Hand-over note after the visit to the university gait lab.

They want one small 3D-printed biped robot for the desk, to show students how a static walk works. We build one a year at most. Their technician will mend it with a desktop printer and a small screwdriver, so nothing should need a special tool.

What it has to do:
- Walk forward on a level desk by shifting its weight from foot to foot, gaining at least 20 mm a stride. It carries nothing.
- With one foot off the desk, raise that thigh at least 75° forward and bend that knee at least 75°.
- Stand still without falling when tipped 10° in any direction.
- Have driven shoulders, so that students can add arms later. No arms now.
- Walk for ten minutes at a time, indoors, dry, at room temperature.

Limits:
- No more than 200 mm high, 120 mm wide and 100 mm front to back when standing, loose leads not counted.
- No more than 350 g, so that a fall off the desk stays harmless.

What it connects to:
- The lab's bench supply: 5 V, 10 A. Its lead ends in a 2 × 3 socket plug on 2.54 mm pitch, three contacts a pole, 9 A a pole.
- A PC that sends the poses, through a lead with a micro USB B plug.

The demonstrator stands behind the robot. From there they want to read two short lines of text, and to stop all motion by hand without the electronics losing power.

On our side: we are a small prototype shop with filament and resin printers, a mill, a lathe, a laser cutter and an electronics bench. Outside suppliers do machining, sheet metal, castings, mouldings and circuit boards for us.

**Design reasoning**

**Getting the weight over one foot**

A static walk means that the weight is over one sole before the other foot leaves the desk. The legs must lean sideways while the torso stays upright, or tilts 10° over the standing foot once the other is lifted, so each leg needs a roll axis at the hip and another at the ankle. Swinging a foot forward with its sole level takes pitch at hip, knee and ankle. That makes five axes a leg and, with two shoulders, twelve drives. Without the roll axes I would need feet that overlap under the middle, and those get in each other's way on every step.

Twelve drives under 350 g settles their size. A standard hobby servo weighs about 40 g, so twelve come to 480 g. An SG90 micro servo weighs about 9 g and gives 0.15 N m at stall on 4.8 V. It has no continuous rating, so I allow half, 0.075 N m.

I estimate 87 g for a leg and 121 g for torso and shoulders, 295 g in all. With the roll axes 21.5 mm from the middle, the standing hip holds the torso at 21.5 mm and the other leg at 43 mm: (0.121 × 21.5 + 0.087 × 43) × 9.81 = 62 N mm. That is 0.062 N m, 41% of stall, and the hardest steady load in the robot. It may touch 0.075 N m as a foot lifts.

The pitch axes have it easier. The weight hangs close to the hip pitch axes, and in the stride the ankle gets at most 15.5 mm from them: 2.9 N × 15.5 mm = 0.045 N m. The ankle roll servo works against about 6.5 mm, or 0.019 N m. The shoulders carry only their brackets. Speed is no issue: changing sides takes 22° in 0.7 s, and the servo does 600° a second unloaded.

Leaning the legs 11° moves the hips 103.5 × sin 11° = 20 mm sideways. The foot begins 6 mm from the robot's middle, and I expect the weight to fall about 9 mm inside it. The foot is 47 × 69 mm, with its heel 27 mm behind the ankle axis. With the weight about 100 mm up, it tips backward at roughly 15°.

**A joint held on both sides**

The simplest joint hangs the next link on the servo's horn. The 62 N mm of side moment would then bear on the output's own 6 mm bush, with at least 62 / 6 = 10 N at each end of it. I put a 4 × 7 × 2.5 ball bearing on the same axis behind the servo. The supports are then 26 mm apart and the moment costs 2.4 N at each. A printed hole would carry that, but its wear would become sway at the foot.

Each leg servo lies in a printed box, 35 × 14.4 × 16 mm, or in the same pocket built into the torso. A 1.6 mm backplate closes it and holds the bearing. One link is glued round the horn; the opposite one has a printed axle of 3.8 mm that slides in the inner ring. The horn alone fixes the joint along its axis, and 0.7 mm of end play absorbs a tall servo or a print error. Nothing is pressed through the balls. With half the robot's weight added, the axle sees about 4 N at 1.95 mm, or 1.5 MPa at its root. The shoulders carry no leg load and do without the second bearing.

Links meet bars and boxes in laps 1.6 mm thick. An M2 × 5 screw then has 3.4 mm in the plastic, and I allow it 50 N. The lap's shoulder takes the joint's torque. At stall, a 12 × 1.6 mm lap less its two screw holes sees under 8 MPa.

**Room to bend**

The thigh's cross bar must clear a servo box at both ends. A box's short end reaches 12 mm from its axis, and its corners 14 mm. I make the thigh 35 mm long and the bar 5 mm thick, with its faces 15.5 mm from the hip axis and 14.5 mm from the knee axis. At 90° forward the bar clears the front bracket's screw heads by 0.6 mm; at 90° of knee bend it clears the lip behind the knee box by more than 1 mm. The other way both joints go 40°, and at the knee chamfers of 0.8 mm on the bar make room for that.

The knee box sits in a corner of lip and cheek on the shin bar, with two screws from below. In the worse direction they work 2.8 mm from the edge that the box tips about: 150 / 2.8 = 54 N, or 27 N each.

**Making one**

For one robot, tooling is out. Milled aluminium would weigh about twice as much for the same shapes, and the technician couldn't remake it. So the frame is PLA, printed on a filament machine. Links lie outer face down, with the layers along them and pockets or axles upward. Servo boxes print back down. The torso stands upright, with some support in its servo pockets and ducts and under the circuit board's posts. The tethers' strap prints outer face down. The back box prints display face down. The soles are rubber grip tape, cut flat. The small circuit board is 1.6 mm FR4.

**Power, text and the stop**

Twelve servos starting together take 12 × 0.65 = 7.8 A, and the logic 0.1 A: 40 W at 5 V, inside the supply's 10 A and the plug's 9 A. The driver's terminal and the servo rail's fuse are tighter, 8 A each. So a servo's stall current is to be measured: above 0.66 A, the controller must start them in turn. With 0.1 ohm in the path the servos still get 4.2 V. One switch on the back works a power switch in the servo rail and stops every drive. The logic has its own fuse and switch, taken off ahead of that, so it stays up. The power switch, both fuses and the logic's diode and capacitor aren't in the model yet and must be added to the circuit board. An 8 × 2 character display faces the demonstrator.

A Teensy controller takes poses over USB and commands a 16-channel servo driver. I could run the servos from the controller's own pins, but I would then have to wire twelve supply connections by hand; the driver brings them on its headers. It is 62.2 mm wide, which makes torso and back box 66 mm wide.

Each leg servo's lead turns under its servo and leaves by a slot in the backplate, 8 × 3.6 mm, so that the 7.6 × 2.5 mm plug passes whole. The leads from the legs loop beside them, with slack for the joints, and rise into the open bottom of the back box. A fork in the neck grips the driver's ribbon, so that no pull reaches its plug.

Hung on its wiring alone, the circuit board would take every tug at the tethers. That can tear a live joint off it and send the supply's current through a thin ribbon core, which can burn. So three M2 screws hold the board to posts on the torso's front, and a printed strap with two more clamps both tethers to the torso's right side. The strap stands 0.4 mm off the torso: 0.1 mm is play, and the screws take up the rest by squeezing the leads. Pressed with only 10 N, and with friction of 0.3 on both sides, a lead holds 2 × 0.3 × 10 = 6 N. That is twice the robot's weight, so a tug drags the robot along before it reaches a plug. The strap's grooves are made for leads of 4.5 and 3 mm, which is my assumption: the lab's own leads are to be measured before it is printed, as a thicker one keeps it from closing and a thinner one lies loose.

**Putting it together**

Torso servos go in first, then the shoulder brackets. Each leg is built aside and hung on its hip brackets. Driver and plugs follow, then the circuit board with its three screws and its ribbons, and the controller over them. The back box goes on next to last, before the ties, the tethers and their strap. Its wiring has slack to hold it 35 mm off while the display and switches are plugged in. For service, two screws and three plugs free it. The horns are glued into their links, but their centre screws stay in reach, so a link comes off together with its horn and a dead servo can be changed.

**Check against the brief**

- Height: met, 172 of 200 mm over the ribs on the back box. Loose wires arch above that, one of them to about 236 mm.
- Width: met, 106 of 120 mm over the feet. The left ankle's lead loops well outside that.
- Depth: met, about 90 of 100 mm from supply plug to switch knobs.
- Mass: met by estimate, 295 of 350 g.
- Stride: 24 mm a step by geometry; grip and sag are to be tested.
- Thigh and knee: met, 90° each for the 75° asked.
- Tipping at 10°: about 15° backward, the weakest way, by estimate; to be tested.
- Driven shoulders: met, with screw holes for arms.
- Ten minutes of walking: to be tested, since half of stall is my own assumption for lasting torque.
- Supply: 7.9 A of the plug's 9 A, but open at the 8 A fuse and terminal.
- PC lead and text: met, with a micro USB B socket and two lines of eight characters.
- Stop: open until the power switch and the logic's fuse, diode and capacitor are drawn.
- Mending: met for frame and servos, with screws, glue and printed parts; the circuit board and its wires need a soldering iron. So I pack a spare board, its wires and ribbons ready-soldered, with the robot. Its driver ribbon is long enough to go over the torso and through the 20 mm notch in the back box, and is to be glued down on the way: the old one is glued into the fork in the neck, and the 12.6 mm plug doesn't pass the 10 mm duct behind it.

Weak spots, still open:
- The lean uses 11 of the ankle's 12° outward. If sag takes the last degree, the ankle brackets need more room.
- One hip rolled inward alone strikes the other foot at about 6°, as the feet stand only 12 mm apart, so the hips must roll together. The controller's program must refuse other poses.
- With the drives off, only gear friction holds the joints. If a trial shows that it sinks after a stop, it needs a stand.
- A right arm must step outward below its shoulder. Its seat begins 38.4 mm from the robot's middle, but the tethers' strap reaches 39.2 mm and the USB lead in front of it about 43 mm. If that doesn't suit the lab's arms, strap and lead must move; I have to ask.
- The supply plug has no key. Turned round, it is blocked electrically, not mechanically. The lab is to be asked for a keyed plug, to go with a keyed header.

design.py (build123d, millimetres) builds the pieces and their assembly, and ends with product, the parts list, where each made piece names the folder of its shop programs. Its other words: bodies: what moves as one, the first standing still; joins: how the copies of a body hold; joints: a tree, each at 0 in the pose drawn; stops: copies that meet at the end of a range; cables: drawn only; order: each copy with the way it comes from, and how far; show: about six seconds of the product at work; yearly: how many are made in a year; spec: the ratings, loads, sizes and flows of such a product; drives: what moves each axis; balances: it walks, flies, swims or balances. Part 1 of 2:

FILE: design.py
"""Plex bot: a printed desktop biped with twelve micro servos. Toes point to -y, its left side is +x."""
import math
from collections import defaultdict

from build123d import *


# ---------------------------------------------------------------- skeleton
LEG_X = 21.5                    # roll axes from the middle
ANKLE_RISE = 18                 # ankle roll to ankle pitch
SHIN, SHIN_BACK = 30.5, 3.5     # ankle pitch to knee; the ankle lies behind the knee
THIGH = 35
HIP_RISE = 20                   # hip pitch to hip roll
SIDES = {"left": 1, "right": -1}

# ---------------------------------------------------------------- SG90 servo: z along the output, x to the long end
SERVO_NEAR, SERVO_FAR, SERVO_W = 6.2, 16.8, 12.2
TAB_Z, TAB_T, TAB_OUT, TAB_HOLE_OUT = 16, 2.5, 4.5, 2.5
TAB_HOLES = (-SERVO_NEAR - TAB_HOLE_OUT, SERVO_FAR + TAB_HOLE_OUT)
CASE_H, DOME_H, SERVO_H = 22.5, 26, 29
DOME_D, IDLER_D, IDLER_X = 11.8, 5.6, 6
SPLINE_D, SPLINE_ROOT, SPLINE_TEETH = 4.8, 4.3, 20
BUSH_DEPTH = 6                  # the output's own plain bush
HORN_Z, HORN_H, HORN_ARM_T, HORN_HUB_D = 26.3, 3.8, 1.4, 7
HORN_REACH, HORN_ROOT_W, HORN_TIP_W = 9, 5.6, 4.6      # the arm is clipped to fit the brackets
HORN_SEAT, HORN_SEAT_D = 0.5, 4.4
CROSS_LONG, CROSS_SHORT, CROSS_W = 30, 17, 4
LEAD_Z, LEAD_D = 4.5, 1.1       # the lead leaves the case's short end at the seam of its bottom cap, three cores side by side
LEAD_R, SEAM = 3 * LEAD_D, 0.2  # the lead's tightest bend; the grooves where the case's three parts meet

# ---------------------------------------------------------------- screws, bearing, fits
SCREW_D, SCREW_L, SCREW_PITCH, HEAD_D, HEAD_H = 2, 5, 0.4, 3.8, 1.3
TAB_SCREW_L, HORN_SCREW_L = 7, 4.5
PILOT, PILOT_DEPTH, CLEAR, HEAD_ROOM = 1.6, 4.2, 2.3, 4.2
BEARING_BORE, BEARING_D, BEARING_W, BEARING_SPLIT = 4, 7, 2.5, 5        # MR74ZZ
FIT, LEAD_IN = 0.3, 0.3         # play in a pocket; chamfer at its mouth
SLIP = 0.2                      # play of a printed fit that a finger pushes home: no bearing ring is pressed
END_PLAY = 0.7                  # between bearing and link: the axle slides in the inner ring, and takes up a taller servo and the prints' error
GRIP = 0.04                     # of a plug's contacts on their pins

# ---------------------------------------------------------------- servo box and backplate
BOX_NEAR, BOX_FAR, BOX_W = 12, 23, 14.4
HOLE_PITCH, HOLE_MID = 7.5, 8.2     # the square of four holes in each end, and its height over the servo's back
LEAD_ROOM, PAD_W = 1.5, 8           # pads under the tabs lift the servo, and its lead runs beneath it to the slot
LEAD_PASS, LEAD_BAY, LEAD_WAY = 1.6, 1.7, 4.2       # room beside the case as it goes in; depth of the bay at the lead's root; width of bay and channel
PLATE_T, BOSS_H, BOSS_D = 1.6, 1.5, 10
SEAT_FLOOR = PLATE_T + BOSS_H - BEARING_W
PLATE_HOLES = (-9.6, TAB_HOLES[1])
SLOT_X, SLOT_L, SLOT_W = 11.5, 3.6, 8

# ---------------------------------------------------------------- links, brackets, bars
LINK_W, EYE_D, LAP_T = 12, 13, 1.6          # LAP_T: what is left under a screw's head
HORN_LINK_T, IDLE_LINK_T, IDLE_BRACKET_T = 4.4, 3, 2
HORN_LINK_Z = 26.6
IDLE_Z = -(LEAD_ROOM + PLATE_T + BOSS_H + END_PLAY)
STUB_D, STUB_L = BEARING_BORE - SLIP, END_PLAY + BEARING_W - LEAD_IN
TIE_AT, TIE_L, TIE_W, TIE_D = 8.6, 3.6, 4.6, 0.8
TIE_SPAN = IDLE_LINK_T - TIE_D + LEAD_D + 0.2
BRACKET_END = 2.8
BAR_T, THIGH_BAR_AT = 5, 18
BAR_Z = IDLE_Z - IDLE_LINK_T + LAP_T
BAR_L = HORN_LINK_Z + HORN_LINK_T - LAP_T - BAR_Z
SHIN_BAR_AT = SHIN - BOX_W / 2 - BAR_T / 2
KNEE_SCREWS, KNEE_SCREW_OFF = (1.7, HOLE_MID), 9.2      # shin bar to knee box
LIP_T, LIP_H, CHEEK_H = 1.4, 1.5, 0.8                   # the corner on the shin bar that the knee box sits in

# ---------------------------------------------------------------- foot
SOLE_T, SOLE_INSET = 0.3, 0.5   # grip tape
FOOT_T = 3
FOOT_IN, FOOT_OUT, FOOT_L, FOOT_MID, FOOT_R = 15.5, 31.5, 69, -7.5, 6   # from the ankle's axes
WINDOW_W, WINDOW_L, WINDOW_R = 23, 48, 5
LUG_T, LUG_L, LUG_H = 2.5, 14, 6.5

ROLL_Z = SOLE_T + FOOT_T + BOX_W / 2
ANKLE_Z = ROLL_Z + ANKLE_RISE
KNEE_Z = ANKLE_Z + SHIN
HIP_Z = KNEE_Z + THIGH
WAIST_Z = HIP_Z + HIP_RISE
BOX_X = LEG_X - HOLE_MID                        # backs of the pitch servos
ROLL_Y = IDLE_BRACKET_T - LAP_T - BOX_NEAR - IDLE_Z     # backs of the roll servos, from the pitch axis next to them
HORN_BRACKET_Z = BOX_FAR + LAP_T - HORN_LINK_T - ROLL_Y

# ---------------------------------------------------------------- torso: heights from the hip roll axes
TORSO_W, TORSO_FRONT, TORSO_BACK, TORSO_TOP, TORSO_CHAMFER = 66, -10.3, 8.5, 57.5, 2.5
CHEST_W, CHEST_LOW_W, CHEST_BULGE, CHEST_FULL = 54, 40, 5, 34
BELLY_W, BELLY_LOW, BELLY_TOP, BELLY_DEPTH = 62, 7.4, 20, 11
NECK_W, NECK_WALL, NECK_BACK = 14, 2, 6
NECK_FRONT = TORSO_FRONT - CHEST_BULGE + NECK_WALL
DUCT_W, DUCT_H, DUCT_UP = 14, 7, 42             # from the neck to the back box, under and over the driver
SHOULDER_X, SHOULDER_Y, SHOULDER_UP = 11, -1.5, 46.4
NOOK_FRONT, NOOK_BACK, NOOK_LOW = -8.1, 7, 24.5
SHOULDER_D, SHOULDER_L, SHOULDER_BRACKET_Z = 23, 34.4, 26.4
ARM_SEAT = (11, 3, 0.5)                         # the shallow seat for an arm in each end of a shoulder bracket
WELL_X, WELL_W, WELL_L, WELL_DEPTH = 24.5, 7, 8, 5.4
POST_D = 5

# ---------------------------------------------------------------- back box and what it holds
PACK_L, PACK_LOW, WALL = 37, 4.5, 1.4
PACK_REAR = TORSO_BACK + PACK_L
RIB_X, RIB_W, RIB_H = 18, 2, 0.6
NOTCH_W, NOTCH_L = 20, 9
LCD_UP, LCD_BOARD, LCD_HOLES = 31.3, (40, 35.4), (36, 30)               # 0802 character module
BEZEL, BEZEL_H, BEZEL_PROUD, VIEW = (36, 23), 4.8, 0.4, (30, 14)
LCD_SOCKET, LCD_SOCKET_UP, LCD_KEY = (28, 8.9, 8.9), 13, 4              # its 2 x 8 box header, 2.54 pitch, and the polarising key
LCD_PLUG, LCD_PLUG_RIBBON = (25.2, 6.2, 11), 8.5                        # the plug; from its nose to where the ribbon goes in
SPARE_HOLE_D, SPARE_HOLE_UP = 6.5, 12
SWITCH_X, SWITCH_UPS, SWITCH_PROUD = 25.3, (48.3, 34.5), 0.5
SWITCH_BODY = (5.1, 10.2, 8.9)
KNOB, KNOB_TRAVEL, SWITCH_PLUG_H = 2, 2.4, 10
PCB_T, GRID, PIN, STRIP_H, PIN_H = 1.6, 2.54, 0.64, 2.5, 6
DRIVER_BOARD, DRIVER_HOLES, DRIVER_UP, DRIVER_POST = (62.2, 25.4), (55.9, 19), 29, 3.2      # PCA9685 board
CHANNELS = [k * GRID for k in (2, 3, 4, 5, 6.5, 7.5, 8.5, 9.5)]
CHANNEL_ROW, TERMINAL, TERMINAL_ROW, PLUG_H = -8.2, (7.5, 7, 8.5), 8.5, 14
LOGIC_HEADER_X = DRIVER_BOARD[0] / 2 - 2.5

# ---------------------------------------------------------------- perfboard: places in grid steps from its middle
PERF, PERF_HALF, PERF_HOLE = 45, 7, 1
PERF_SCREWS, PERF_POST = [(1, -7), (7, -7), (7, 7)], 6      # where it is screwed to the torso, clear of ribbons and leads; length of the posts, with their roots
PERF_FOOT = (-12, -8.9, WAIST_Z + (BOX_W - FIT) / 2)        # its lowest corner, on the right hip plate
PERF_LEAN, PERF_SKEW, PERF_TURN = 24, 9, 4
PERF_LAND = [*[(i, j) for i in range(-2, 1) for j in range(3, 6)], (1, 3), (1, 5), (1, 6)]      # left undrilled under the fuse, the power switch and the copper beside them
TEENSY, TEENSY_AT, TEENSY_PINS, SOCKET_H = (35.56, 17.78), (-0.5, -1), 14, 8.5
USB_W, USB_H, USB_L, USB_PROUD = 6.9, 1.8, 4.7, 0.7
SUPPLY_D, USB_D = 4.5, 3            # the tethers
STRAP_Y, STRAP_UP, STRAP_L, STRAP_WEB, STRAP_GAP, STRAP_PLAY = 1, 16, 14, 6.6, 0.4, 0.1     # their strap stands off the torso, so that its screws squeeze them
RAIL_PADS = [(1, 4), (1, 7)]
SWITCH_PADS = {"servo switch": [(-7, 5), (-7, 4)], "logic switch": [(3, 7), (2, 7)]}
LINKS = {"3.3 V": [(4, 5), (2, 5)], "data": [(5, 5), (3, 5)], "ground": [(7, 1), (7, -4)]}      # wires on its back
SUPPLY_AT, DRIVER_PADS_AT, DISPLAY_PADS_AT = (-1, 6.5), (-4.5, 3.5), (-5.5, -0.5)
RIBBON_WAYS, RIBBON_PITCH, RIBBON_T, RIBBON_LIFT = 8, 1.27, 1, 1.5
RIBBON_END = (2.5, -6.5, 169.5)     # in the neck, where the driver's ribbon is gripped and split into cores
SLEEVE, FORK = (10.8, 2, 4), 5      # the taped end of a ribbon, and the fork that takes it
LCD_WAYS, CORE_D = 16, 0.9          # contacts of the display's plug; a core split off a ribbon
LCD_CONTACTS = (1, 2, 4, 6, 11, 12, 13, 14)     # HD44780 pins of the display ribbon's cores, in their order: 0 V, 5 V, RS, E, D4 to D7
LCD_SLEEVE = (LCD_WAYS * RIBBON_PITCH + 0.4, *SLEEVE[1:])       # the tape that holds each of them over its contact
FAN_SECTIONS = 12                   # the ribbon's last sections, over which its cores fan out
DRIVER_RIBBON = [((-7.5, -20, 167), (1, 0.1, 0.1)), ((-7.5, -18, 182), (1, 0.8, 0)), ((-6, -14.5, 199), (0.3, 1, 0)), ((0, -14, 200.5), (0.2, 1, 0)),
                 ((2, -8.5, 182), (0.15, 1, 0))]
DISPLAY_RIBBON = [((-23, -19, 145), (0.3, -0.5, 0.8)), ((-30, -26, 161), (0.8, -0.6, 0.1)), ((-28.5, -28, 178), (0.7, -0.6, -0.3)), ((-20, -16, 187), (0.45, -0.3, -0.85)),
                  ((-7, 1, 187), (0.55, -0.4, -0.75)), ((-1, 13, 177), (0.9, -0.35, -0.2)), ((-1.5, 13.5, 166.5), (1, 0, 0)), ((0, 22, 167), (1, 0, 0)), ((0, 28.5, 168), (1, 0, 0))]

LOW = (Align.CENTER, Align.CENTER, Align.MIN)
HIGH = (Align.CENTER, Align.CENTER, Align.MAX)
X, Y, Z = Vector(1, 0, 0), Vector(0, 1, 0), Vector(0, 0, 1)


# ================================================================ places of the electrics
def frame(origin, x, z):
    return Location(Plane(origin=origin, x_dir=x, z_dir=z))


def axis_of(place):
    return Plane(place).z_dir


WAIST = Pos(0, 0, WAIST_Z)
DRIVER = frame((0, TORSO_BACK + DRIVER_POST, WAIST_Z + DRIVER_UP), -X, Y)
DISPLAY = frame((0, PACK_REAR + BEZEL_PROUD - BEZEL_H, WAIST_Z + LCD_UP), -X, Y)
SWITCHES = {name: frame((SWITCH_X, PACK_REAR + SWITCH_PROUD, WAIST_Z + up), -X, Y) for name, up in zip(("servo switch", "logic switch"), SWITCH_UPS)}
SWITCH_PLUGS = {name: place * Pos(0, 0, -SWITCH_BODY[2]) * Rot(0, 180, 0) for name, place in SWITCHES.items()}
LCD_HEADER = Pos(0, LCD_SOCKET_UP, -PCB_T) * Rot(0, 180, 0)
DISPLAY_PLUG = DISPLAY * LCD_HEADER * Pos(0, 0, STRIP_H)
PERFBOARD = Pos(PERF_FOOT) * Rot(0, 0, -PERF_TURN) * Rot(0, -PERF_SKEW, 0) * Rot(90 + PERF_LEAN, 0, 0) * Pos(PERF / 2, PERF / 2, -PCB_T)


def on_perf(at, z=PCB_T):
    return PERFBOARD * Pos(at[0] * GRID, at[1] * GRID, z)


CONTROLLER = on_perf(TEENSY_AT, PCB_T + SOCKET_H + STRIP_H)
USB = CONTROLLER * frame((-TEENSY[0] / 2 - USB_PROUD, 0, PCB_T + 0.4 + USB_H / 2), Y, -X)
STRAP = frame((-TORSO_W / 2, STRAP_Y, WAIST_Z + STRAP_UP), Y, -X)


# ================================================================ shared features
def span(x, y, z, mode=Mode.ADD):
    """A block between two values on each axis."""
    with Locations(tuple((a + b) / 2 for a, b in (x, y, z))):
        Box(*(abs(b - a) for a, b in (x, y, z)), mode=mode)


def bore(at, way, d, depth):
    """A flat-bottomed hole from a point on a face."""
    with Locations(Plane(origin=at, z_dir=way)):
        Cylinder(d / 2, depth, align=LOW, mode=Mode.SUBTRACT)


def servo_pocket(mouth, depth, pads=0.0):
    """Room for an SG90 below the plane of its tabs: long enough for case and lead to pass in together, with a bay for the lead's bend."""
    middle, length = Pos((SERVO_FAR - SERVO_NEAR) / 2, 0), SERVO_NEAR + SERVO_FAR
    size = middle * Face.make_rect(length + LEAD_PASS, SERVO_W + FIT)
    sides = middle * Face.make_rect(length + LEAD_PASS - 2 * LEAD_IN, SERVO_W + FIT)
    extrude(mouth.offset(-pads - LEAD_IN) * sides, amount=LEAD_IN, taper=-30, mode=Mode.SUBTRACT)
    if pads:
        extrude(mouth * middle * Face.make_rect(length + 2 * TAB_OUT, PAD_W), amount=-pads - LEAD_IN)
    extrude(mouth * size, amount=-depth, mode=Mode.SUBTRACT)
    end, roof = -SERVO_NEAR - LEAD_BAY, LEAD_Z + LEAD_D - TAB_Z
    bay = Face(Wire.make_polygon([(-SERVO_NEAR, 0, -depth), (end, 0, -depth), (end, 0, roof), (-SERVO_NEAR, 0, roof + LEAD_BAY)]))
    extrude(mouth * bay, amount=LEAD_WAY / 2, both=True, mode=Mode.SUBTRACT)
    for x in TAB_HOLES:
        bore(mouth.from_local_coords((x, 0, 0)), -mouth.z_dir, PILOT, TAB_SCREW_L - TAB_T + 1)


def servo_housing(seat):
    """The pocket of a leg servo whose back lies on this plane, and the pilots for its backplate."""
    servo_pocket(seat.offset(TAB_Z), TAB_Z + LEAD_ROOM, LEAD_ROOM)
    for x in PLATE_HOLES:
        bore(seat.from_local_coords((x, 0, -LEAD_ROOM)), seat.z_dir, PILOT, PILOT_DEPTH)


def spline_outline():
    steps = 2 * SPLINE_TEETH
    return Face(Wire.make_polygon([Vector((SPLINE_ROOT if k % 2 else SPLINE_D) / 2, 0).rotate(Axis.Z, 360 * k / steps) for k in range(steps)]))


def horn_outline(play=0.0):
    root, tip, reach = HORN_ROOT_W / 2 + play, HORN_TIP_W / 2 + play, HORN_REACH + play
    with BuildSketch(mode=Mode.PRIVATE) as outline:
        Circle(HORN_HUB_D / 2 + play)
        Polygon((0, -root), (reach, -tip), (reach, tip), (0, root), align=None)
    return outline.sketch


def cross_outline():
    with BuildSketch(mode=Mode.PRIVATE) as outline:
        Circle(HORN_HUB_D / 2)
        SlotOverall(CROSS_LONG, HORN_TIP_W)
        SlotOverall(CROSS_SHORT, CROSS_W, rotation=90)
    return outline.sketch


def link_outline(length, eye, both_ends=False):
    """The one shape that all links are stretched from: an eye on the axis, and a shank along x."""
    with BuildSketch(mode=Mode.PRIVATE) as outline:
        Rectangle(length, LINK_W, align=(Align.MIN, Align.CENTER))
        if not both_ends:
            fillet(outline.vertices().group_by(Axis.X)[-1], 0.8)
        with Locations(*[(x, 0) for x in ((0, length) if both_ends else (0,))]):
            Circle(eye / 2)
    return outline.sketch


def horn_pocket(at, depth, thickness):
    """The horn is glued in and drives by its arm; its screw is reached through the link"""
    extrude(at * horn_outline(FIT / 2), amount=depth, mode=Mode.SUBTRACT)
    with Locations(at):
        Cone((HORN_HUB_D + FIT) / 2 + LEAD_IN, (HORN_HUB_D + FIT) / 2, LEAD_IN, align=LOW, mode=Mode.SUBTRACT)
        Cylinder(HORN_SEAT_D / 2, thickness, align=LOW, mode=Mode.SUBTRACT)


def stub(x):
    """Axle for the MR74 bearing: a sliding fit in the inner ring, so that the horn alone places the joint along its axis"""
    with Locations((x, 0, 0)):
        Cylinder(STUB_D / 2, STUB_L - LEAD_IN, align=LOW)
    with Locations((x, 0, STUB_L - LEAD_IN)):
        Cone(STUB_D / 2, STUB_D / 2 - LEAD_IN, LEAD_IN, align=LOW)


def cut_lap(along, floor, face):
    """The step in a link that a bar or box is let into, rounded at its root."""
    with BuildPart(mode=Mode.PRIVATE) as room:
        span(along, (-LINK_W, LINK_W), (floor, face + math.copysign(1, face - floor)))
        fillet(room.edges().filter_by(Axis.Y), LEAD_IN)
    add(room.part, mode=Mode.SUBTRACT)


def screw_pair(x, z0, z1):
    for side in (1, -1):
        bore((x, side * HOLE_PITCH / 2, z0), Z, CLEAR, z1 - z0)


def bearing_seat():
    """Boss and seat for the MR74 bearing under a backplate, and the channel and slot for the lead."""
    face, seat_d = -PLATE_T - BOSS_H, BEARING_D + SLIP
    with Locations((0, 0, face)):
        Cylinder(BOSS_D / 2, BOSS_H, align=LOW)
        Cone(seat_d / 2 + LEAD_IN, seat_d / 2, LEAD_IN, align=LOW, mode=Mode.SUBTRACT)
    bore((0, 0, face), Z, seat_d, BEARING_W)
    bore((0, 0, face), Z, BEARING_SPLIT + 1, -face)
    span((-SERVO_NEAR - LEAD_PASS / 2, SLOT_X), (-LEAD_WAY / 2, LEAD_WAY / 2), (-SEAT_FLOOR, 0), Mode.SUBTRACT)
    with Locations((SLOT_X, 0, 0)):
        Box(SLOT_L, SLOT_W, PLATE_T, align=HIGH, mode=Mode.SUBTRACT)
    for x in PLATE_HOLES:
        bore((x, 0, 0), -Z, CLEAR, PLATE_T)


# ================================================================ printed pieces: legs
def make_servo_box():
    with BuildPart() as box:
        span((-BOX_NEAR, BOX_FAR), (-BOX_W / 2, BOX_W / 2), (-LEAD_ROOM, TAB_Z - LEAD_ROOM))
        fillet(box.edges().filter_by(Axis.Z), 0.5)
        servo_housing(Plane.XY)
        for x, way in ((-BOX_NEAR, X), (BOX_FAR, -X)):
            with Locations(Plane(origin=(x, 0, HOLE_MID), x_dir=Y, z_dir=way)), GridLocations(HOLE_PITCH, HOLE_PITCH, 2, 2):
                Cylinder(PILOT / 2, PILOT_DEPTH, align=LOW, mode=Mode.SUBTRACT)
    return box.part


def make_knee_box():
    plain = make_servo_box()
    with BuildPart() as box:
        add(plain)
        for side in (1, -1):        # pilots for the shin bar on both sides, so that it serves either leg
            for z in KNEE_SCREWS:
                bore((-KNEE_SCREW_OFF, side * BOX_W / 2, z), -side * Y, PILOT, PILOT_DEPTH)
    return box.part


def make_backplate():
    with BuildPart() as plate:      # a shade smaller than its box, which alone bears on foot and bar
        with Locations(((BOX_FAR - BOX_NEAR) / 2, 0, 0)):
            Box(BOX_NEAR + BOX_FAR - FIT, BOX_W - FIT, PLATE_T, align=HIGH)
        fillet(plate.edges().filter_by(Axis.Z), 0.5)
        bearing_seat()
    return plate.part


def make_hip_plate():
    with BuildPart() as plate:
        span((LEG_X - TORSO_W / 2, LEG_X - FIT), ((FIT - BOX_W) / 2, (BOX_W - FIT) / 2), (-PLATE_T, 0))
        chamfer(plate.edges().filter_by(Axis.Z).group_by(Axis.X)[0], TORSO_CHAMFER)
        bearing_seat()
    return plate.part


def bar_notch(at):
    return at - (BAR_T + SLIP) / 2, at + (BAR_T + SLIP) / 2


def end_lap(shoulder):
    """An open lap. Its shoulder bears on the bar or box, so that the joint's torque passes by form and the screws only clamp."""
    return shoulder, shoulder + BOX_W


def box_screws(rise):
    return rise - HOLE_PITCH / 2


def horn_link(length, bar_at, lap, both_ends=False):
    depth = HORN_Z + HORN_H - HORN_LINK_Z
    with BuildPart() as link:
        extrude(link_outline(length, LINK_W, both_ends), amount=HORN_LINK_T)
        chamfer(link.edges().group_by(Axis.Z)[-1], 0.4)
        cut_lap(lap, HORN_LINK_T - LAP_T, 0)
        screw_pair(bar_at, 0, HORN_LINK_T)
        horn_pocket(Pos(0, 0, 0), depth, HORN_LINK_T)
        if both_ends:
            horn_pocket(Pos(length, 0, 0) * Rot(0, 0, 180), depth, HORN_LINK_T)
    return link.part


def idle_link(length, screws_at, thickness, lap, both_ends=False):
    """lap: from where to where along it the bar or box is let in."""
    with BuildPart() as link:
        extrude(Pos(0, 0, -thickness) * link_outline(length, EYE_D, both_ends), amount=thickness)
        chamfer(link.edges().group_by(Axis.Z)[0], 0.3)
        cut_lap(lap, LAP_T - thickness, 0)
        screw_pair(screws_at, -thickness, 0)
        with Locations((TIE_AT, 0, 0)):
            Box(TIE_L, TIE_W, thickness, align=HIGH, mode=Mode.SUBTRACT)
        stub(0)
        if both_ends:
            stub(length)
    return link.part


def horn_bracket(rise):
    screws_at = box_screws(rise)
    with BuildPart() as bracket:
        extrude(link_outline(screws_at + BRACKET_END, LINK_W), amount=HORN_LINK_T)
        chamfer(bracket.edges().group_by(Axis.Z)[-1], 0.4)
        cut_lap(end_lap(rise - BOX_W / 2), HORN_LINK_T - LAP_T, 0)
        screw_pair(screws_at, 0, HORN_LINK_T)
        horn_pocket(Pos(0, 0, 0), HORN_Z + HORN_H - HORN_BRACKET_Z, HORN_LINK_T)
    return bracket.part


def idle_bracket(rise):
    screws_at = box_screws(rise)
    return idle_link(screws_at + BRACKET_END, screws_at, IDLE_BRACKET_T, end_lap(rise - BOX_W / 2))


def make_thigh_horn_link():
    return horn_link(THIGH, THIGH_BAR_AT, bar_notch(THIGH_BAR_AT), True)


def make_thigh_bearing_link():
    plain = idle_link(THIGH, THIGH_BAR_AT, IDLE_LINK_T, bar_notch(THIGH_BAR_AT), True)
    with BuildPart() as link:
        add(plain)      # a groove sinks the twist tie, which passes over the backplate's screw
        span((TIE_AT - TIE_L / 2, TIE_AT + TIE_L / 2), (-LINK_W, LINK_W), (-TIE_D, 0), Mode.SUBTRACT)
    return link.part


def make_shin_horn_link():
    return horn_link(SHIN_BAR_AT + BAR_T / 2, SHIN_BAR_AT, end_lap(SHIN_BAR_AT - BAR_T / 2))


def make_shin_bearing_link():
    return idle_link(SHIN_BAR_AT + BAR_T / 2, SHIN_BAR_AT, IDLE_LINK_T, end_lap(SHIN_BAR_AT - BAR_T / 2))


def make_hip_horn_bracket():
    return horn_bracket(HIP_RISE)


def make_hip_bearing_bracket():
    return idle_bracket(HIP_RISE)


def make_ankle_horn_bracket():
    return horn_bracket(ANKLE_RISE)


def make_ankle_bearing_bracket():
    return idle_bracket(ANKLE_RISE)


def bar_blank(long_chamfer=0.0):
    """A cross bar along x, measured from the backs of the pitch servos."""
    with BuildPart(mode=Mode.PRIVATE) as bar:
        span((BAR_Z, BAR_Z + BAR_L), (-LINK_W / 2, LINK_W / 2), (-BAR_T / 2, BAR_T / 2))
        chamfer(bar.edges().filter_by(Axis.Y), LEAD_IN)
        if long_chamfer:
            chamfer(bar.edges().filter_by(Axis.X), long_chamfer)
        for side in (1, -1):
            bore((BAR_Z, side * HOLE_PITCH / 2, 0), X, PILOT, PILOT_DEPTH)
            bore((BAR_Z + BAR_L, side * HOLE_PITCH / 2, 0), -X, PILOT, PILOT_DEPTH)
    return bar.part


def make_thigh_bar():
    with BuildPart() as bar:
        add(bar_blank(0.8))     # the chamfers clear the knee box at 40 degrees
        for side in (1, -1):
            bore((HOLE_MID + side * HOLE_PITCH / 2, -LINK_W / 2, 0), Y, PILOT, LINK_W)
    return bar.part


def make_shin_bar_left():
    screws_y, end_y, rim_x, top = KNEE_SCREW_OFF - SHIN_BACK, BOX_NEAR - SHIN_BACK, TAB_Z - LEAD_ROOM, BAR_T / 2
    with BuildPart() as bar:
        add(bar_blank())
        span((-LEAD_ROOM, rim_x + LIP_T), (0, end_y + LIP_T), (-top, top))                  # ear under the knee box's end
        span((-LEAD_ROOM, rim_x + LIP_T), (end_y, end_y + LIP_T), (top, top + LIP_H))       # lip and cheek place the box and keep it from turning
        span((rim_x, rim_x + LIP_T), (-LINK_W / 2, end_y), (top, top + CHEEK_H))
        chamfer(bar.edges().group_by(Axis.Z)[-1], LEAD_IN)
        for x in KNEE_SCREWS:
            bore((x, screws_y, -BAR_T / 2), Z, CLEAR, BAR_T)
            bore((x, screws_y, -BAR_T / 2), Z, HEAD_ROOM, BAR_T - LAP_T)
    return bar.part


def make_shin_bar_right():
    left = make_shin_bar_left()
    with BuildPart() as bar:
        add(mirror(left, Plane.YZ, mode=Mode.PRIVATE))
    return bar.part


def foot_outline(inset=0.0):
    """Origin under the crossing of the ankle's axes."""
    with BuildSketch(mode=Mode.PRIVATE) as outline:
        with Locations(((FOOT_OUT - FOOT_IN) / 2, FOOT_MID)):
            RectangleRounded(FOOT_IN + FOOT_OUT - 2 * inset, FOOT_L - 2 * inset, FOOT_R - inset)
        with Locations(((BOX_FAR - BOX_NEAR) / 2, FOOT_MID)):
            RectangleRounded(WINDOW_W + 2 * inset, WINDOW_L + 2 * inset, WINDOW_R + inset, mode=Mode.SUBTRACT)
    return outline.sketch


def make_foot_left():
    lug_y, screws_z = ROLL_Y + HOLE_MID, FOOT_T + (BOX_W - HOLE_PITCH) / 2
    with BuildPart() as foot:
        extrude(foot_outline(), amount=FOOT_T)
        fillet(foot.edges().group_by(Axis.Z)[-1], 1.2)
        for x, way in ((-BOX_NEAR, -1), (BOX_FAR, 1)):
            span((x + way * FIT / 2, x + way * LUG_T), (lug_y - LUG_L / 2, lug_y + LUG_L / 2), (FOOT_T, FOOT_T + LUG_H))
            for side in (1, -1):
                bore((x, lug_y + side * HOLE_PITCH / 2, screws_z), way * X, CLEAR, LUG_T)
                bore((x + way * LAP_T, lug_y + side * HOLE_PITCH / 2, screws_z), way * X, HEAD_ROOM, LUG_T)
        chamfer(foot.edges().group_by(Axis.Z)[-1], 0.4)
    return foot.part


def make_foot_right():
    left = make_foot_left()
    with BuildPart() as foot:
        add(mirror(left, Plane.YZ, mode=Mode.PRIVATE))
    return foot.part


def make_sole():
    with BuildPart() as sole:       # grip tape, turned over for the other foot
        extrude(foot_outline(SOLE_INSET), amount=SOLE_T)
    return sole.part


# ================================================================ printed pieces: body
def make_torso():
    half, low = TORSO_W / 2, -BOX_W / 2
    plate_y, rim_y = ROLL_Y - LEAD_ROOM, ROLL_Y + TAB_Z - LEAD_ROOM      # the hip housings' faces
    ledge = TORSO_TOP - WELL_DEPTH - LAP_T
    with BuildPart() as chest:
        with BuildSketch(Plane.XY.offset(BELLY_TOP)):
            with BuildLine():
                rim = ThreePointArc((-CHEST_W / 2, TORSO_FRONT), (0, TORSO_FRONT - CHEST_BULGE), (CHEST_W / 2, TORSO_FRONT))
                Polyline(rim @ 1, (CHEST_W / 2, 0), (-CHEST_W / 2, 0), rim @ 0)
            make_face()
        extrude(amount=TORSO_TOP - BELLY_TOP)
        with BuildSketch(Plane.XZ):
            Polygon((-CHEST_LOW_W / 2, BELLY_TOP), (CHEST_LOW_W / 2, BELLY_TOP), (CHEST_W / 2 - 1, TORSO_TOP), (1 - CHEST_W / 2, TORSO_TOP), align=None)
        extrude(amount=half, mode=Mode.INTERSECT)
        with BuildSketch(Plane.YZ):     # the breastplate runs out into the belly
            Polygon((TORSO_FRONT, BELLY_TOP), (TORSO_FRONT - CHEST_BULGE - 0.5, CHEST_FULL), (TORSO_FRONT - 2 * CHEST_BULGE, BELLY_TOP), align=None)
        extrude(amount=half, both=True, mode=Mode.SUBTRACT)
    with BuildPart() as torso:
        with BuildSketch(Plane.YZ):
            Polygon((plate_y, low), (rim_y, low), (rim_y, BELLY_LOW), (TORSO_BACK, BELLY_LOW + TORSO_BACK - rim_y), (TORSO_BACK, TORSO_TOP),
                    (TORSO_FRONT, TORSO_TOP), (TORSO_FRONT, BELLY_LOW + plate_y - TORSO_FRONT), (plate_y, BELLY_LOW), align=None)
        extrude(amount=half, both=True)
        chamfer(torso.edges().filter_by(Axis.Y).group_by(Axis.Z)[0], TORSO_CHAMFER)
        fillet(torso.edges().filter_by(Axis.Z).group_by(Axis.Y)[0] + torso.edges().filter_by(Axis.Y).group_by(Axis.Z)[-1], 1)
        add(chest.part)
        with BuildSketch(Plane.YZ):     # belly recess, roofed at 45 degrees to print without support
            Polygon((TORSO_FRONT, BELLY_LOW), (TORSO_FRONT + BELLY_DEPTH, BELLY_LOW), (TORSO_FRONT + BELLY_DEPTH, BELLY_TOP - BELLY_DEPTH), (TORSO_FRONT, BELLY_TOP), align=None)
        extrude(amount=BELLY_W / 2, both=True, mode=Mode.SUBTRACT)
        with BuildSketch(Plane.YZ):     # neck: the way for the driver's ribbon and the leads of the torso's servos
            throat = TORSO_FRONT + NECK_WALL
            Polygon((throat, BELLY_LOW), (NECK_BACK, BELLY_LOW), (NECK_BACK, TORSO_TOP), (NECK_FRONT, TORSO_TOP), (NECK_FRONT, CHEST_FULL), (throat, BELLY_TOP + 2), align=None)
        extrude(amount=NECK_W / 2, both=True, mode=Mode.SUBTRACT)
        for width, up in ((DUCT_W, BELLY_LOW), (DUCT_W - 4, DUCT_UP)):
            span((-width / 2, width / 2), (0, TORSO_BACK), (up, up + DUCT_H), Mode.SUBTRACT)
        grip_x, grip_top = RIBBON_END[0], RIBBON_END[2] - WAIST_Z
        with BuildSketch(Plane.YZ.offset(grip_x)):      # fork that grips the driver's ribbon, so that no pull reaches its plug
            Polygon((NECK_FRONT, grip_top), (NECK_FRONT, grip_top - SLEEVE[2] - FORK), (NECK_FRONT + FORK, grip_top - SLEEVE[2]), (NECK_FRONT + FORK, grip_top), align=None)
        extrude(amount=SLEEVE[1] / 2 + LAP_T, both=True)
        span((grip_x - (SLEEVE[1] + SLIP) / 2, grip_x + (SLEEVE[1] + SLIP) / 2), (RIBBON_END[1] - SLEEVE[0] / 2, 0), (CHEST_FULL, grip_top), Mode.SUBTRACT)
        for s in SIDES.values():
            servo_housing(Plane(origin=(s * LEG_X, ROLL_Y, 0), x_dir=-s * X, z_dir=Y))
            shoulder = Plane(origin=(s * (SHOULDER_X + TAB_Z), SHOULDER_Y, SHOULDER_UP), x_dir=-Z, z_dir=s * X)
            span((shoulder.origin.X, s * half), (NOOK_FRONT, NOOK_BACK), (NOOK_LOW, TORSO_TOP), Mode.SUBTRACT)
            servo_pocket(shoulder, SHOULDER_X + TAB_Z - NECK_W / 2)
            with BuildSketch(Plane.YZ.offset(s * WELL_X)):      # lugs that carry the back box
                Polygon((TORSO_BACK, ledge), (TORSO_BACK, ledge - WELL_L - 3), (TORSO_BACK + WELL_L - 1, ledge - 4), (TORSO_BACK + WELL_L - 1, ledge), align=None)
            extrude(amount=POST_D / 2, both=True)
            bore((s * WELL_X, TORSO_BACK + WELL_L / 2, ledge), -Z, PILOT, PILOT_DEPTH)
            for up in (DRIVER_UP - DRIVER_HOLES[1] / 2, DRIVER_UP + DRIVER_HOLES[1] / 2):       # posts for the driver, which also back the box's walls
                face = TORSO_BACK + DRIVER_POST
                with BuildSketch(Plane.YZ.offset(s * DRIVER_HOLES[0] / 2)):
                    Polygon((TORSO_BACK, up + POST_D / 2), (TORSO_BACK, up - POST_D / 2 - DRIVER_POST), (face, up - POST_D / 2), (face, up + POST_D / 2), align=None)
                extrude(amount=half - WALL - FIT - DRIVER_HOLES[0] / 2, both=True)
                bore((s * DRIVER_HOLES[0] / 2, face, up), -Y, PILOT, PILOT_DEPTH)
        posts = [Pos(0, 0, -WAIST_Z) * on_perf(at, 0) for at in PERF_SCREWS]
        top = posts[-1].position
        with BuildSketch(Plane.YZ.offset(top.X)):       # buttress that carries the perfboard's highest post
            Polygon((TORSO_FRONT + 1, top.Z + 2.5), (top.Y + 4, top.Z + 2.5), (top.Y + 2.5, top.Z - 1.5), (TORSO_FRONT + 1, top.Y + top.Z - TORSO_FRONT), align=None)
        extrude(amount=POST_D / 2, both=True)
        for post in posts:
            with Locations(post):
                Cylinder(POST_D / 2, PERF_POST, align=HIGH)
            bore(post.position, -axis_of(PERFBOARD), PILOT, PILOT_DEPTH)
        for side in (1, -1):        # pilots for the tethers' strap
            bore((-half, STRAP_Y + side * HOLE_PITCH / 2, STRAP_UP), X, PILOT, PILOT_DEPTH)
    return torso.part


def make_back_box():
    half, ledge = TORSO_W / 2, TORSO_TOP - WELL_DEPTH - LAP_T
    rear = Plane(origin=(0, PACK_REAR, 0), x_dir=X, z_dir=-Y)
    board_depth = BEZEL_H - BEZEL_PROUD
    with BuildPart() as pack:
        span((-half, half), (TORSO_BACK, PACK_REAR), (PACK_LOW, TORSO_TOP))
        face_edges = pack.edges().group_by(Axis.Y)[-1].sort_by(Axis.Z)
        chamfer(pack.edges().filter_by(Axis.Y).group_by(Axis.Z)[-1] + face_edges[1:], 0.4)
        span((WALL - half, half - WALL), (TORSO_BACK, PACK_REAR - WALL), (PACK_LOW, TORSO_TOP - WALL), Mode.SUBTRACT)
        span((-NOTCH_W / 2, NOTCH_W / 2), (TORSO_BACK, TORSO_BACK + NOTCH_L), (ledge, TORSO_TOP), Mode.SUBTRACT)
        span((-half, half), (TORSO_BACK, ROLL_Y + TAB_Z + TAB_T + 0.5), (PACK_LOW, BOX_W / 2), Mode.SUBTRACT)       # room for the hip servos' tabs
        for s in SIDES.values():
            span((s * RIB_X - RIB_W / 2, s * RIB_X + RIB_W / 2), (TORSO_BACK, PACK_REAR - 0.4), (TORSO_TOP, TORSO_TOP + RIB_H))
            with BuildSketch(Plane.YZ.offset(s * WELL_X)):      # screw wells
                end = TORSO_BACK + WELL_L + WALL
                Polygon((TORSO_BACK, ledge), (end, ledge), (end + WELL_DEPTH + LAP_T - 0.5, TORSO_TOP - 0.5), (TORSO_BACK, TORSO_TOP - 0.5), align=None)
            extrude(amount=WELL_W / 2 + WALL, both=True)
            span((s * WELL_X - WELL_W / 2, s * WELL_X + WELL_W / 2), (TORSO_BACK, TORSO_BACK + WELL_L), (ledge + LAP_T, TORSO_TOP), Mode.SUBTRACT)
            bore((s * WELL_X, TORSO_BACK + WELL_L / 2, ledge), Z, CLEAR, LAP_T)
        with Locations(rear * Pos(0, LCD_UP)):
            with GridLocations(*LCD_HOLES, 2, 2):               # posts for the display
                Cylinder(POST_D / 2, board_depth, align=LOW)
            Box(BEZEL[0] + 2 * FIT, BEZEL[1] + 2 * FIT, WALL, align=LOW, mode=Mode.SUBTRACT)
        with Locations(rear * Pos(0, LCD_UP, board_depth)), GridLocations(*LCD_HOLES, 2, 2):
            Cylinder(PILOT / 2, SCREW_L - PCB_T + 0.5, align=HIGH, mode=Mode.SUBTRACT)
        for up in SWITCH_UPS:
            with Locations(rear * Pos(SWITCH_X, up)):           # collars that the switches are glued into
                Box(SWITCH_BODY[0] + 2.4, SWITCH_BODY[1] + 2.4, 6, align=LOW)
                Box(SWITCH_BODY[0] + FIT, SWITCH_BODY[1] + FIT, 6, align=LOW, mode=Mode.SUBTRACT)
        bore((0, PACK_REAR, SPARE_HOLE_UP), -Y, SPARE_HOLE_D, WALL)
    return pack.part


def make_tether_strap():
    """Clamps both tethers to the torso's right side. Origin on the torso between its screws; x along the leads, z outward."""
    top = SUPPLY_D + STRAP_PLAY + LAP_T
    with BuildPart() as strap:
        span((-STRAP_L / 2, STRAP_L / 2), (-STRAP_WEB / 2 - USB_D - FIT - LAP_T, STRAP_WEB / 2 + SUPPLY_D + FIT + LAP_T), (STRAP_GAP, top))
        chamfer(strap.edges().group_by(Axis.Z)[-1], 0.4)
        for way, d in ((-1, USB_D), (1, SUPPLY_D)):
            span((-STRAP_L, STRAP_L), (way * STRAP_WEB / 2, way * (STRAP_WEB / 2 + d + FIT)), (0, d + STRAP_PLAY), Mode.SUBTRACT)
        for side in (1, -1):
            bore((side * HOLE_PITCH / 2, 0, 0), Z, CLEAR, top)
            bore((side * HOLE_PITCH / 2, 0, LAP_T), Z, HEAD_ROOM, top)
    return strap.part


def make_shoulder_bracket():
    floor = HORN_Z + HORN_H - HORN_ARM_T - SHOULDER_BRACKET_Z
    with BuildPart() as bracket:
        with BuildSketch() as outline:
            Circle(SHOULDER_D / 2)
            Rectangle(SHOULDER_L, LINK_W + 1)
            fillet(outline.vertices(), 0.8)
        extrude(amount=BAR_T)
        extrude(Pos(0, 0, floor) * offset(cross_outline(), FIT / 2, mode=Mode.PRIVATE), amount=BAR_T, mode=Mode.SUBTRACT)
        bore((0, 0, 0), Z, HORN_HUB_D + FIT, BAR_T)
        for end in (1, -1):         # seat and pilots for an arm
            with Locations(Plane(origin=(end * SHOULDER_L / 2, 0, BAR_T / 2), x_dir=Y, z_dir=end * X)):
                Box(*ARM_SEAT, align=HIGH, mode=Mode.SUBTRACT)
            for side in (1, -1):
                bore((end * SHOULDER_L / 2, side * (HOLE_PITCH / 2 + 0.4), BAR_T / 2), -end * X, PILOT, PILOT_DEPTH)
    return bracket.part


# ================================================================ perfboard
def perf_holes():
    steps = range(-PERF_HALF, PERF_HALF + 1)
    return [(i, j) for i in steps for j in steps if min(abs(i), abs(j)) < PERF_HALF - 1 and (i, j) not in PERF_LAND]


def make_perfboard():
    with BuildPart() as board:
        with BuildSketch():
            Rectangle(PERF, PERF)
            with Locations(*[(i * GRID, j * GRID) for i, j in perf_holes()]):
                Circle(PERF_HOLE / 2, mode=Mode.SUBTRACT)
            with Locations(*[(i * GRID, j * GRID) for i, j in PERF_SCREWS]):
                Circle(CLEAR / 2, mode=Mode.SUBTRACT)
        extrude(amount=PCB_T)
    return board.part


# ================================================================ bought pieces
def make_servo_case():
    with BuildPart() as case:
        span((-SERVO_NEAR, SERVO_FAR), (-SERVO_W / 2, SERVO_W / 2), (0, CASE_H))
        fillet(case.edges().filter_by(Axis.Z), 0.8)
        chamfer(case.edges().group_by(Axis.Z)[-1], 0.4)
        fillet(case.edges().group_by(Axis.Z)[0], 0.6)
        for z in (LEAD_Z, TAB_Z - 1):       # seams of bottom cap and gear cover
            with BuildSketch(Plane.XY.offset(z - SEAM / 2)), Locations(((SERVO_FAR - SERVO_NEAR) / 2, 0)):
                Rectangle(SERVO_NEAR + SERVO_FAR + 1, SERVO_W + 1)
                RectangleRounded(SERVO_NEAR + SERVO_FAR - 2 * SEAM, SERVO_W - 2 * SEAM, 0.8 - SEAM, mode=Mode.SUBTRACT)
            extrude(amount=SEAM, mode=Mode.SUBTRACT)
        with Locations((-SERVO_NEAR, 0, LEAD_Z)):       # the lead's way out
            Box(2, 3 * LEAD_D + FIT, 2 * LEAD_D, mode=Mode.SUBTRACT)
        with BuildSketch(Plane.XY.offset(TAB_Z)):
            with Locations(((SERVO_FAR - SERVO_NEAR) / 2, 0)):
                RectangleRounded(SERVO_NEAR + SERVO_FAR + 2 * TAB_OUT, SERVO_W, 0.8)
            for x in TAB_HOLES:
                with Locations((x, 0)):
                    Circle(1.05, mode=Mode.SUBTRACT)
                with Locations((x + math.copysign(1.5, x), 0)):
                    Rectangle(3, 1.1, mode=Mode.SUBTRACT)
        extrude(amount=TAB_T)
        with BuildSketch(Plane.XY.offset(CASE_H - 0.5)):
            Circle(DOME_D / 2)
            with Locations((IDLER_X / 2, 0)):
                SlotCenterToCenter(IDLER_X, IDLER_D)
        extrude(amount=DOME_H - CASE_H + 0.5)
        chamfer(case.edges().group_by(Axis.Z)[-1], 0.3)
        bore((0, 0, DOME_H), -Z, SPLINE_D + 0.1, BUSH_DEPTH)
        with BuildSketch(Plane.XY.offset(CASE_H)), Locations((SERVO_FAR - 4, 0)):       # sunk panel over the motor
            RectangleRounded(5.5, SERVO_W - 3, 0.8)
        extrude(amount=-SEAM, mode=Mode.SUBTRACT)
        bore((SERVO_FAR - 4, 0, CASE_H), -Z, 2, 0.6)
    return case.part


def make_servo_output():
    with BuildPart() as shaft:
        with Locations((0, 0, DOME_H - BUSH_DEPTH)):
            Cylinder(SPLINE_D / 2, HORN_Z - DOME_H + BUSH_DEPTH, align=LOW)
        extrude(Pos(0, 0, HORN_Z) * spline_outline(), amount=SERVO_H - HORN_Z)
        bore((0, 0, SERVO_H), -Z, PILOT, HORN_SCREW_L + 1)
    return shaft.part


def horn(outline, holes):
    """Origin at the back of its servo."""
    top = HORN_Z + HORN_H
    with BuildPart() as part:
        extrude(Pos(0, 0, top - HORN_ARM_T) * outline, amount=HORN_ARM_T)
        with Locations((0, 0, HORN_Z)):
            Cylinder(HORN_HUB_D / 2, HORN_H, align=LOW)
        extrude(Pos(0, 0, HORN_Z) * spline_outline(), amount=SERVO_H - HORN_Z, mode=Mode.SUBTRACT)
        bore((0, 0, top), -Z, CLEAR, HORN_H)
        bore((0, 0, top), -Z, HORN_SEAT_D, HORN_SEAT)
        for x, y in holes:
            bore((x, y, top), -Z, 1, HORN_ARM_T)
    return part.part


def make_horn():
    return horn(horn_outline(), [(5, 0), (7, 0)])


def make_cross_horn():
    return horn(cross_outline(), [(s * x, 0) for s in (1, -1) for x in (5, 7, 9, 11, 13)] + [(0, s * y) for s in (1, -1) for y in (5, 7)])


def screw(length, slots):
    with BuildPart() as part:
        Cylinder(HEAD_D / 2, HEAD_H, align=LOW)
        fillet(part.edges().group_by(Axis.Z)[-1], 0.6)
        Cylinder(SCREW_D / 2, length, align=HIGH)
        chamfer(part.edges().group_by(Axis.Z)[0], 0.3)
        with Locations((0, 0, HEAD_H)):
            for turn, reach in slots:
                Box(reach, 0.55, 0.6, rotation=(0, 0, turn), align=HIGH, mode=Mode.SUBTRACT)
    return part.part


def make_frame_screw():
    return screw(SCREW_L, [(0, HEAD_D + 1)])


def make_tab_screw():
    return screw(TAB_SCREW_L, [(0, 2.2), (90, 2.2)])


def make_horn_screw():
    return screw(HORN_SCREW_L, [(0, 2.2), (90, 2.2)])


def make_bearing_outer():
    with BuildPart() as ring:
        Cylinder(BEARING_D / 2, BEARING_W, align=LOW)
        bore((0, 0, 0), Z, BEARING_SPLIT + 0.04, BEARING_W)
        for z, way in ((0, Z), (BEARING_W, -Z)):
            bore((0, 0, z), way, BEARING_D - 0.9, 0.2)
    return ring.part


def make_bearing_inner():
    with BuildPart() as ring:
        Cylinder(BEARING_SPLIT / 2, BEARING_W, align=LOW)
        bore((0, 0, 0), Z, BEARING_BORE, BEARING_W)
    return ring.part


def header(columns, rows):
    """A 2.54 pin header standing on z = 0 of the current place."""
    Box(columns * GRID, rows * GRID, STRIP_H, align=LOW)
    with GridLocations(GRID, GRID, columns, rows):
        Box(PIN, PIN, STRIP_H + PIN_H, align=LOW)


def housing(columns, rows, height):
    """A 2.54 crimp housing, with the corners of one end chamfered."""
    with BuildPart() as part:
        Box(columns * GRID - 0.06, rows * GRID - 0.06, height, align=LOW)
        chamfer(part.edges().filter_by(Axis.Z).group_by(Axis.Y)[-1], 0.5)
        with GridLocations(GRID, GRID, columns, rows):
            Box(PIN - GRIP, PIN - GRIP, PIN_H + 0.5, align=LOW, mode=Mode.SUBTRACT)
    return part.part


def make_driver():
    with BuildPart() as board:
        with BuildSketch():
            RectangleRounded(*DRIVER_BOARD, 3)
            with GridLocations(*DRIVER_HOLES, 2, 2):
                Circle(1.25, mode=Mode.SUBTRACT)
        extrude(amount=PCB_T)
        with Locations(*[(s * sum(group) / 4, CHANNEL_ROW, PCB_T) for s in (1, -1) for group in (CHANNELS[:4], CHANNELS[4:])]):
            header(4, 3)
        with Locations((LOGIC_HEADER_X, 0, PCB_T)):                 # I2C and logic supply; its sixth pin and the twin at the other end are unused and left out
            header(1, 5)
        with Locations((0, TERMINAL_ROW, PCB_T)):                   # screw terminal of the servo rail
            Box(*TERMINAL, align=LOW)
        with Locations((0, -0.5, PCB_T)):                           # PCA9685
            Box(9.7, 4.4, 1.1, align=LOW)
        with Locations((-14, 6.5, PCB_T)):                          # 1000 uF
            Cylinder(4, 12, align=LOW)
    return board.part


def make_servo_plug():
    return housing(1, 3, PLUG_H)


def make_logic_plug():
    return housing(1, 5, PLUG_H)


def make_switch_plug():
    return housing(1, 3, SWITCH_PLUG_H)


def make_display_plug():
    with BuildPart() as plug:
        Box(*LCD_PLUG, align=LOW)
        chamfer(plug.edges().group_by(Axis.Z)[0], LEAD_IN)
        span((-LCD_KEY / 2, LCD_KEY / 2), (0, LCD_PLUG[1] / 2 + 1), (1, PIN_H))       # key up: contact 1 lies at +x
        with GridLocations(GRID, GRID, 8, 2):
            Box(PIN - GRIP, PIN - GRIP, PIN_H + 0.5, align=LOW, mode=Mode.SUBTRACT)
        with Locations(Plane(origin=(0, LCD_PLUG[1] / 2, LCD_PLUG_RIBBON), x_dir=X, z_dir=-Y)):
            Box(*LCD_SLEEVE, align=LOW, mode=Mode.SUBTRACT)
    return plug.part


def make_supply_plug():
    return housing(3, 2, PLUG_H - 2)


def make_display():
    with BuildPart() as module:
        with BuildSketch():
            Rectangle(*LCD_BOARD)
            with GridLocations(*LCD_HOLES, 2, 2):
                Circle(1.25, mode=Mode.SUBTRACT)
        extrude(amount=-PCB_T)
        Box(*BEZEL, BEZEL_H, align=LOW)
        with Locations((0, 0, BEZEL_H)):
            Box(*VIEW, 2.5, align=HIGH, mode=Mode.SUBTRACT)
        with Locations((0, 0, -PCB_T)):
            Cylinder(4.5, 0.8, align=HIGH)
        with Locations(LCD_HEADER):
            Box(*LCD_SOCKET, align=LOW)
            with Locations((0, 0, STRIP_H)):
                Box(LCD_PLUG[0] + SLIP, LCD_PLUG[1] + SLIP, LCD_SOCKET[2], align=LOW, mode=Mode.SUBTRACT)
                Box(LCD_KEY + FIT, LCD_SOCKET[1], LCD_SOCKET[2], align=(Align.CENTER, Align.MIN, Align.MIN), mode=Mode.SUBTRACT)
            header(8, 2)
    return module.part


def make_display_glass():
    with BuildPart() as glass:
        with Locations((0, 0, BEZEL_H - 2.5)):
            Box(*VIEW, 2.1, align=LOW)
    return glass.part


def make_switch_body():
    with BuildPart() as body:
        Box(*SWITCH_BODY, align=HIGH)
        Box(KNOB + 0.1, KNOB + KNOB_TRAVEL, 3, align=HIGH, mode=Mode.SUBTRACT)
        with Locations((0, 0, -SWITCH_BODY[2])), GridLocations(0, GRID, 1, 3):
            Box(PIN, PIN, PIN_H, align=HIGH)
    return body.part


def make_switch_knob():
    with BuildPart() as knob:
        span((-KNOB / 2, KNOB / 2), (-KNOB / 2, KNOB / 2), (-3, 4))
        chamfer(knob.edges().group_by(Axis.Z)[-1], 0.3)
    return knob.part


def teensy_pins():
    """Pin places from the controller's middle, in grid steps: lower row, upper row, then the end row."""
    along = [k - (TEENSY_PINS - 1) / 2 for k in range(TEENSY_PINS)]
    return [(i, -3) for i in along] + [(i, 3) for i in along] + [(along[-1], j) for j in range(-2, 3)]


def make_controller():
    with BuildPart() as board:
        Box(*TEENSY, PCB_T, align=LOW)
        with Locations(*[(i * GRID, j * GRID, PCB_T) for i, j in teensy_pins()]):      # solder joints
            Cone(0.9, 0.6, 0.6, align=LOW)
        with Locations(*[(i * GRID, j * GRID, 0) for i, j in teensy_pins()]):
            Box(PIN, PIN, PCB_T + 0.6, align=LOW, mode=Mode.SUBTRACT)
        top, end = PCB_T, -TEENSY[0] / 2
        span((-1.5, 8.5), (-5, 5), (top, top + 1.4))                # MK20 processor
        span((-9, -5), (-5, -1), (top, top + 0.9))                  # boot chip
        span((-8.5, -5.3), (1.5, 4), (top, top + 0.8))              # crystal
        span((10.8, 13.8), (-2, 2), (top, top + 1.8))               # program button
        span((11, 13), (3.8, 5), (top, top + 0.8))                  # lamp
        span((end - USB_PROUD, end + 5), (-3.75, 3.75), (top, top + USB_H + 0.8))       # micro USB B socket
        span((end - USB_PROUD, end - USB_PROUD + USB_L), (-USB_W / 2, USB_W / 2), (top + 0.4, top + 0.4 + USB_H), Mode.SUBTRACT)
    return board.part


def make_usb_plug():
    with BuildPart() as plug:       # micro USB B; z along the lead
        with Locations((0, 0, 1.5)):
            Box(USB_W + GRIP, USB_H + GRIP, USB_L + 1.5, align=HIGH)
        with BuildSketch(Plane.XY.offset(1.5)):
            RectangleRounded(10.6, 6.5, 1.5)
        extrude(amount=13)
        with Locations((0, 0, 14.5)):
            Cone(2.8, 2.1, 6, align=LOW)
    return plug.part


def pin_strip(count):
    with BuildPart() as strip:
        Box(count * GRID, GRID, STRIP_H, align=LOW)
        with Locations((0, 0, -PIN_H)), GridLocations(GRID, 0, count, 1):
            Box(PIN, PIN, PIN_H + STRIP_H + 3, align=LOW)
    return strip.part

def socket_strip(count):
    with BuildPart() as strip:
        Box(count * GRID, GRID, SOCKET_H, align=LOW)
        with Locations((0, 0, SOCKET_H)), GridLocations(GRID, 0, count, 1):
            Box(PIN - GRIP, PIN - GRIP, PIN_H + 0.5, align=HIGH, mode=Mode.SUBTRACT)
        with GridLocations(GRID, 0, count, 1):
            Box(PIN, PIN, PCB_T + 0.8, align=HIGH)
    return strip.part


def make_pin_strip():
    return pin_strip(TEENSY_PINS)


def make_end_pin_strip():
    return pin_strip(5)


def make_socket_strip():
    return socket_strip(TEENSY_PINS)


def make_end_socket_strip():
    return socket_strip(5)


def make_supply_header():
    with BuildPart() as part:
        header(3, 2)
        with GridLocations(GRID, GRID, 3, 2):
            Box(PIN, PIN, PCB_T + 0.8, align=HIGH)
    return part.part


def headings(points, first=None, last=None):
    ways = [(b - a).normalized() for a, b in zip(points, points[1:])]
    return [first or ways[0], *[(a + b).normalized() for a, b in zip(ways, ways[1:])], last or ways[-1]]


def ribbon_section():
    edge = RIBBON_T / 5
    with BuildSketch(mode=Mode.PRIVATE) as section:
        with BuildLine():
            for side in (1, -1):
                for k in range(RIBBON_WAYS):
                    x = (k - RIBBON_WAYS / 2) * RIBBON_PITCH
                    ThreePointArc((x, side * edge), (x + RIBBON_PITCH / 2, side * RIBBON_T / 2), (x + RIBBON_PITCH, side * edge))
                x = side * RIBBON_WAYS * RIBBON_PITCH / 2
                Line((x, -edge), (x, edge))
        make_face()
    return section.sketch.face()


def ribbon(pads, leaves, route, end, sleeve=SLEEVE, slots=()):
    """A ribbon that lies on the perfboard's back over its pads and leaves along the board. Route: the poles of its curve, each with the way its width lies. End: where it goes down into its sleeve.
    Slots: where along the sleeve each core lies, if they are split and fanned out."""
    foot = Plane(on_perf(pads, 0) * frame((0, 0, 0), leaves.cross(-Z), -Z))
    start = foot.from_local_coords((0, 1, RIBBON_LIFT))
    poles = [(start + foot.y_dir * run, -foot.x_dir) for run in (0, 5)] + [(Vector(p), Vector(w).normalized()) for p, w in route]
    poles += [(end.origin + Z * run, end.x_dir) for run in (3, 0)]
    for _ in range(2):          # corner cutting rounds the polygon off
        poles = [poles[0], *[(p * f + q * (1 - f), v * f + w * (1 - f)) for (p, v), (q, w) in zip(poles, poles[1:]) for f in (0.75, 0.25)][1:-1], poles[-1]]
    points, section = [p for p, _ in poles], ribbon_section()
    ways = headings(points)
    planes = [Plane(origin=p, x_dir=wide - way * wide.dot(way), z_dir=way) for (p, wide), way in zip(poles, ways)]
    whole = planes[:-FAN_SECTIONS] if slots else planes
    with BuildPart() as band:
        loft([plane * section for plane in whole])
        for k, slot in enumerate(slots):
            core = whole[-1] * Pos(((RIBBON_WAYS - 1) / 2 - k) * RIBBON_PITCH, 0) * Face(Wire.make_circle(CORE_D / 2))
            mouth = end.from_local_coords((slot, 0, 0))
            bow = Edge.make_spline([core.center(), mouth], tangents=[whole[-1].z_dir, -end.z_dir])
            sweep(core, Wire([bow, Edge.make_line(mouth, mouth - end.z_dir * sleeve[2] / 2)]))
        with Locations(foot):       # the stripped ends, turned down into two rows of holes and potted in hot glue, so that the cores don't bend at their solder
            Box(RIBBON_WAYS * RIBBON_PITCH + 0.4, GRID + 1, RIBBON_LIFT + RIBBON_T, align=LOW)
        with Locations(end):
            Box(*sleeve, align=HIGH)
    return band.part


def make_driver_ribbon():
    return ribbon(DRIVER_PADS_AT, Y, DRIVER_RIBBON, Plane(origin=RIBBON_END, x_dir=Y, z_dir=Z))


def make_display_ribbon():
    mouth = Plane(origin=(DISPLAY_PLUG * Pos(0, LCD_PLUG[1] / 2, LCD_PLUG_RIBBON)).position, x_dir=X, z_dir=Z)
    return ribbon(DISPLAY_PADS_AT, -X, DISPLAY_RIBBON, mouth, LCD_SLEEVE, [((LCD_WAYS + 1) / 2 - contact) * RIBBON_PITCH for contact in LCD_CONTACTS])
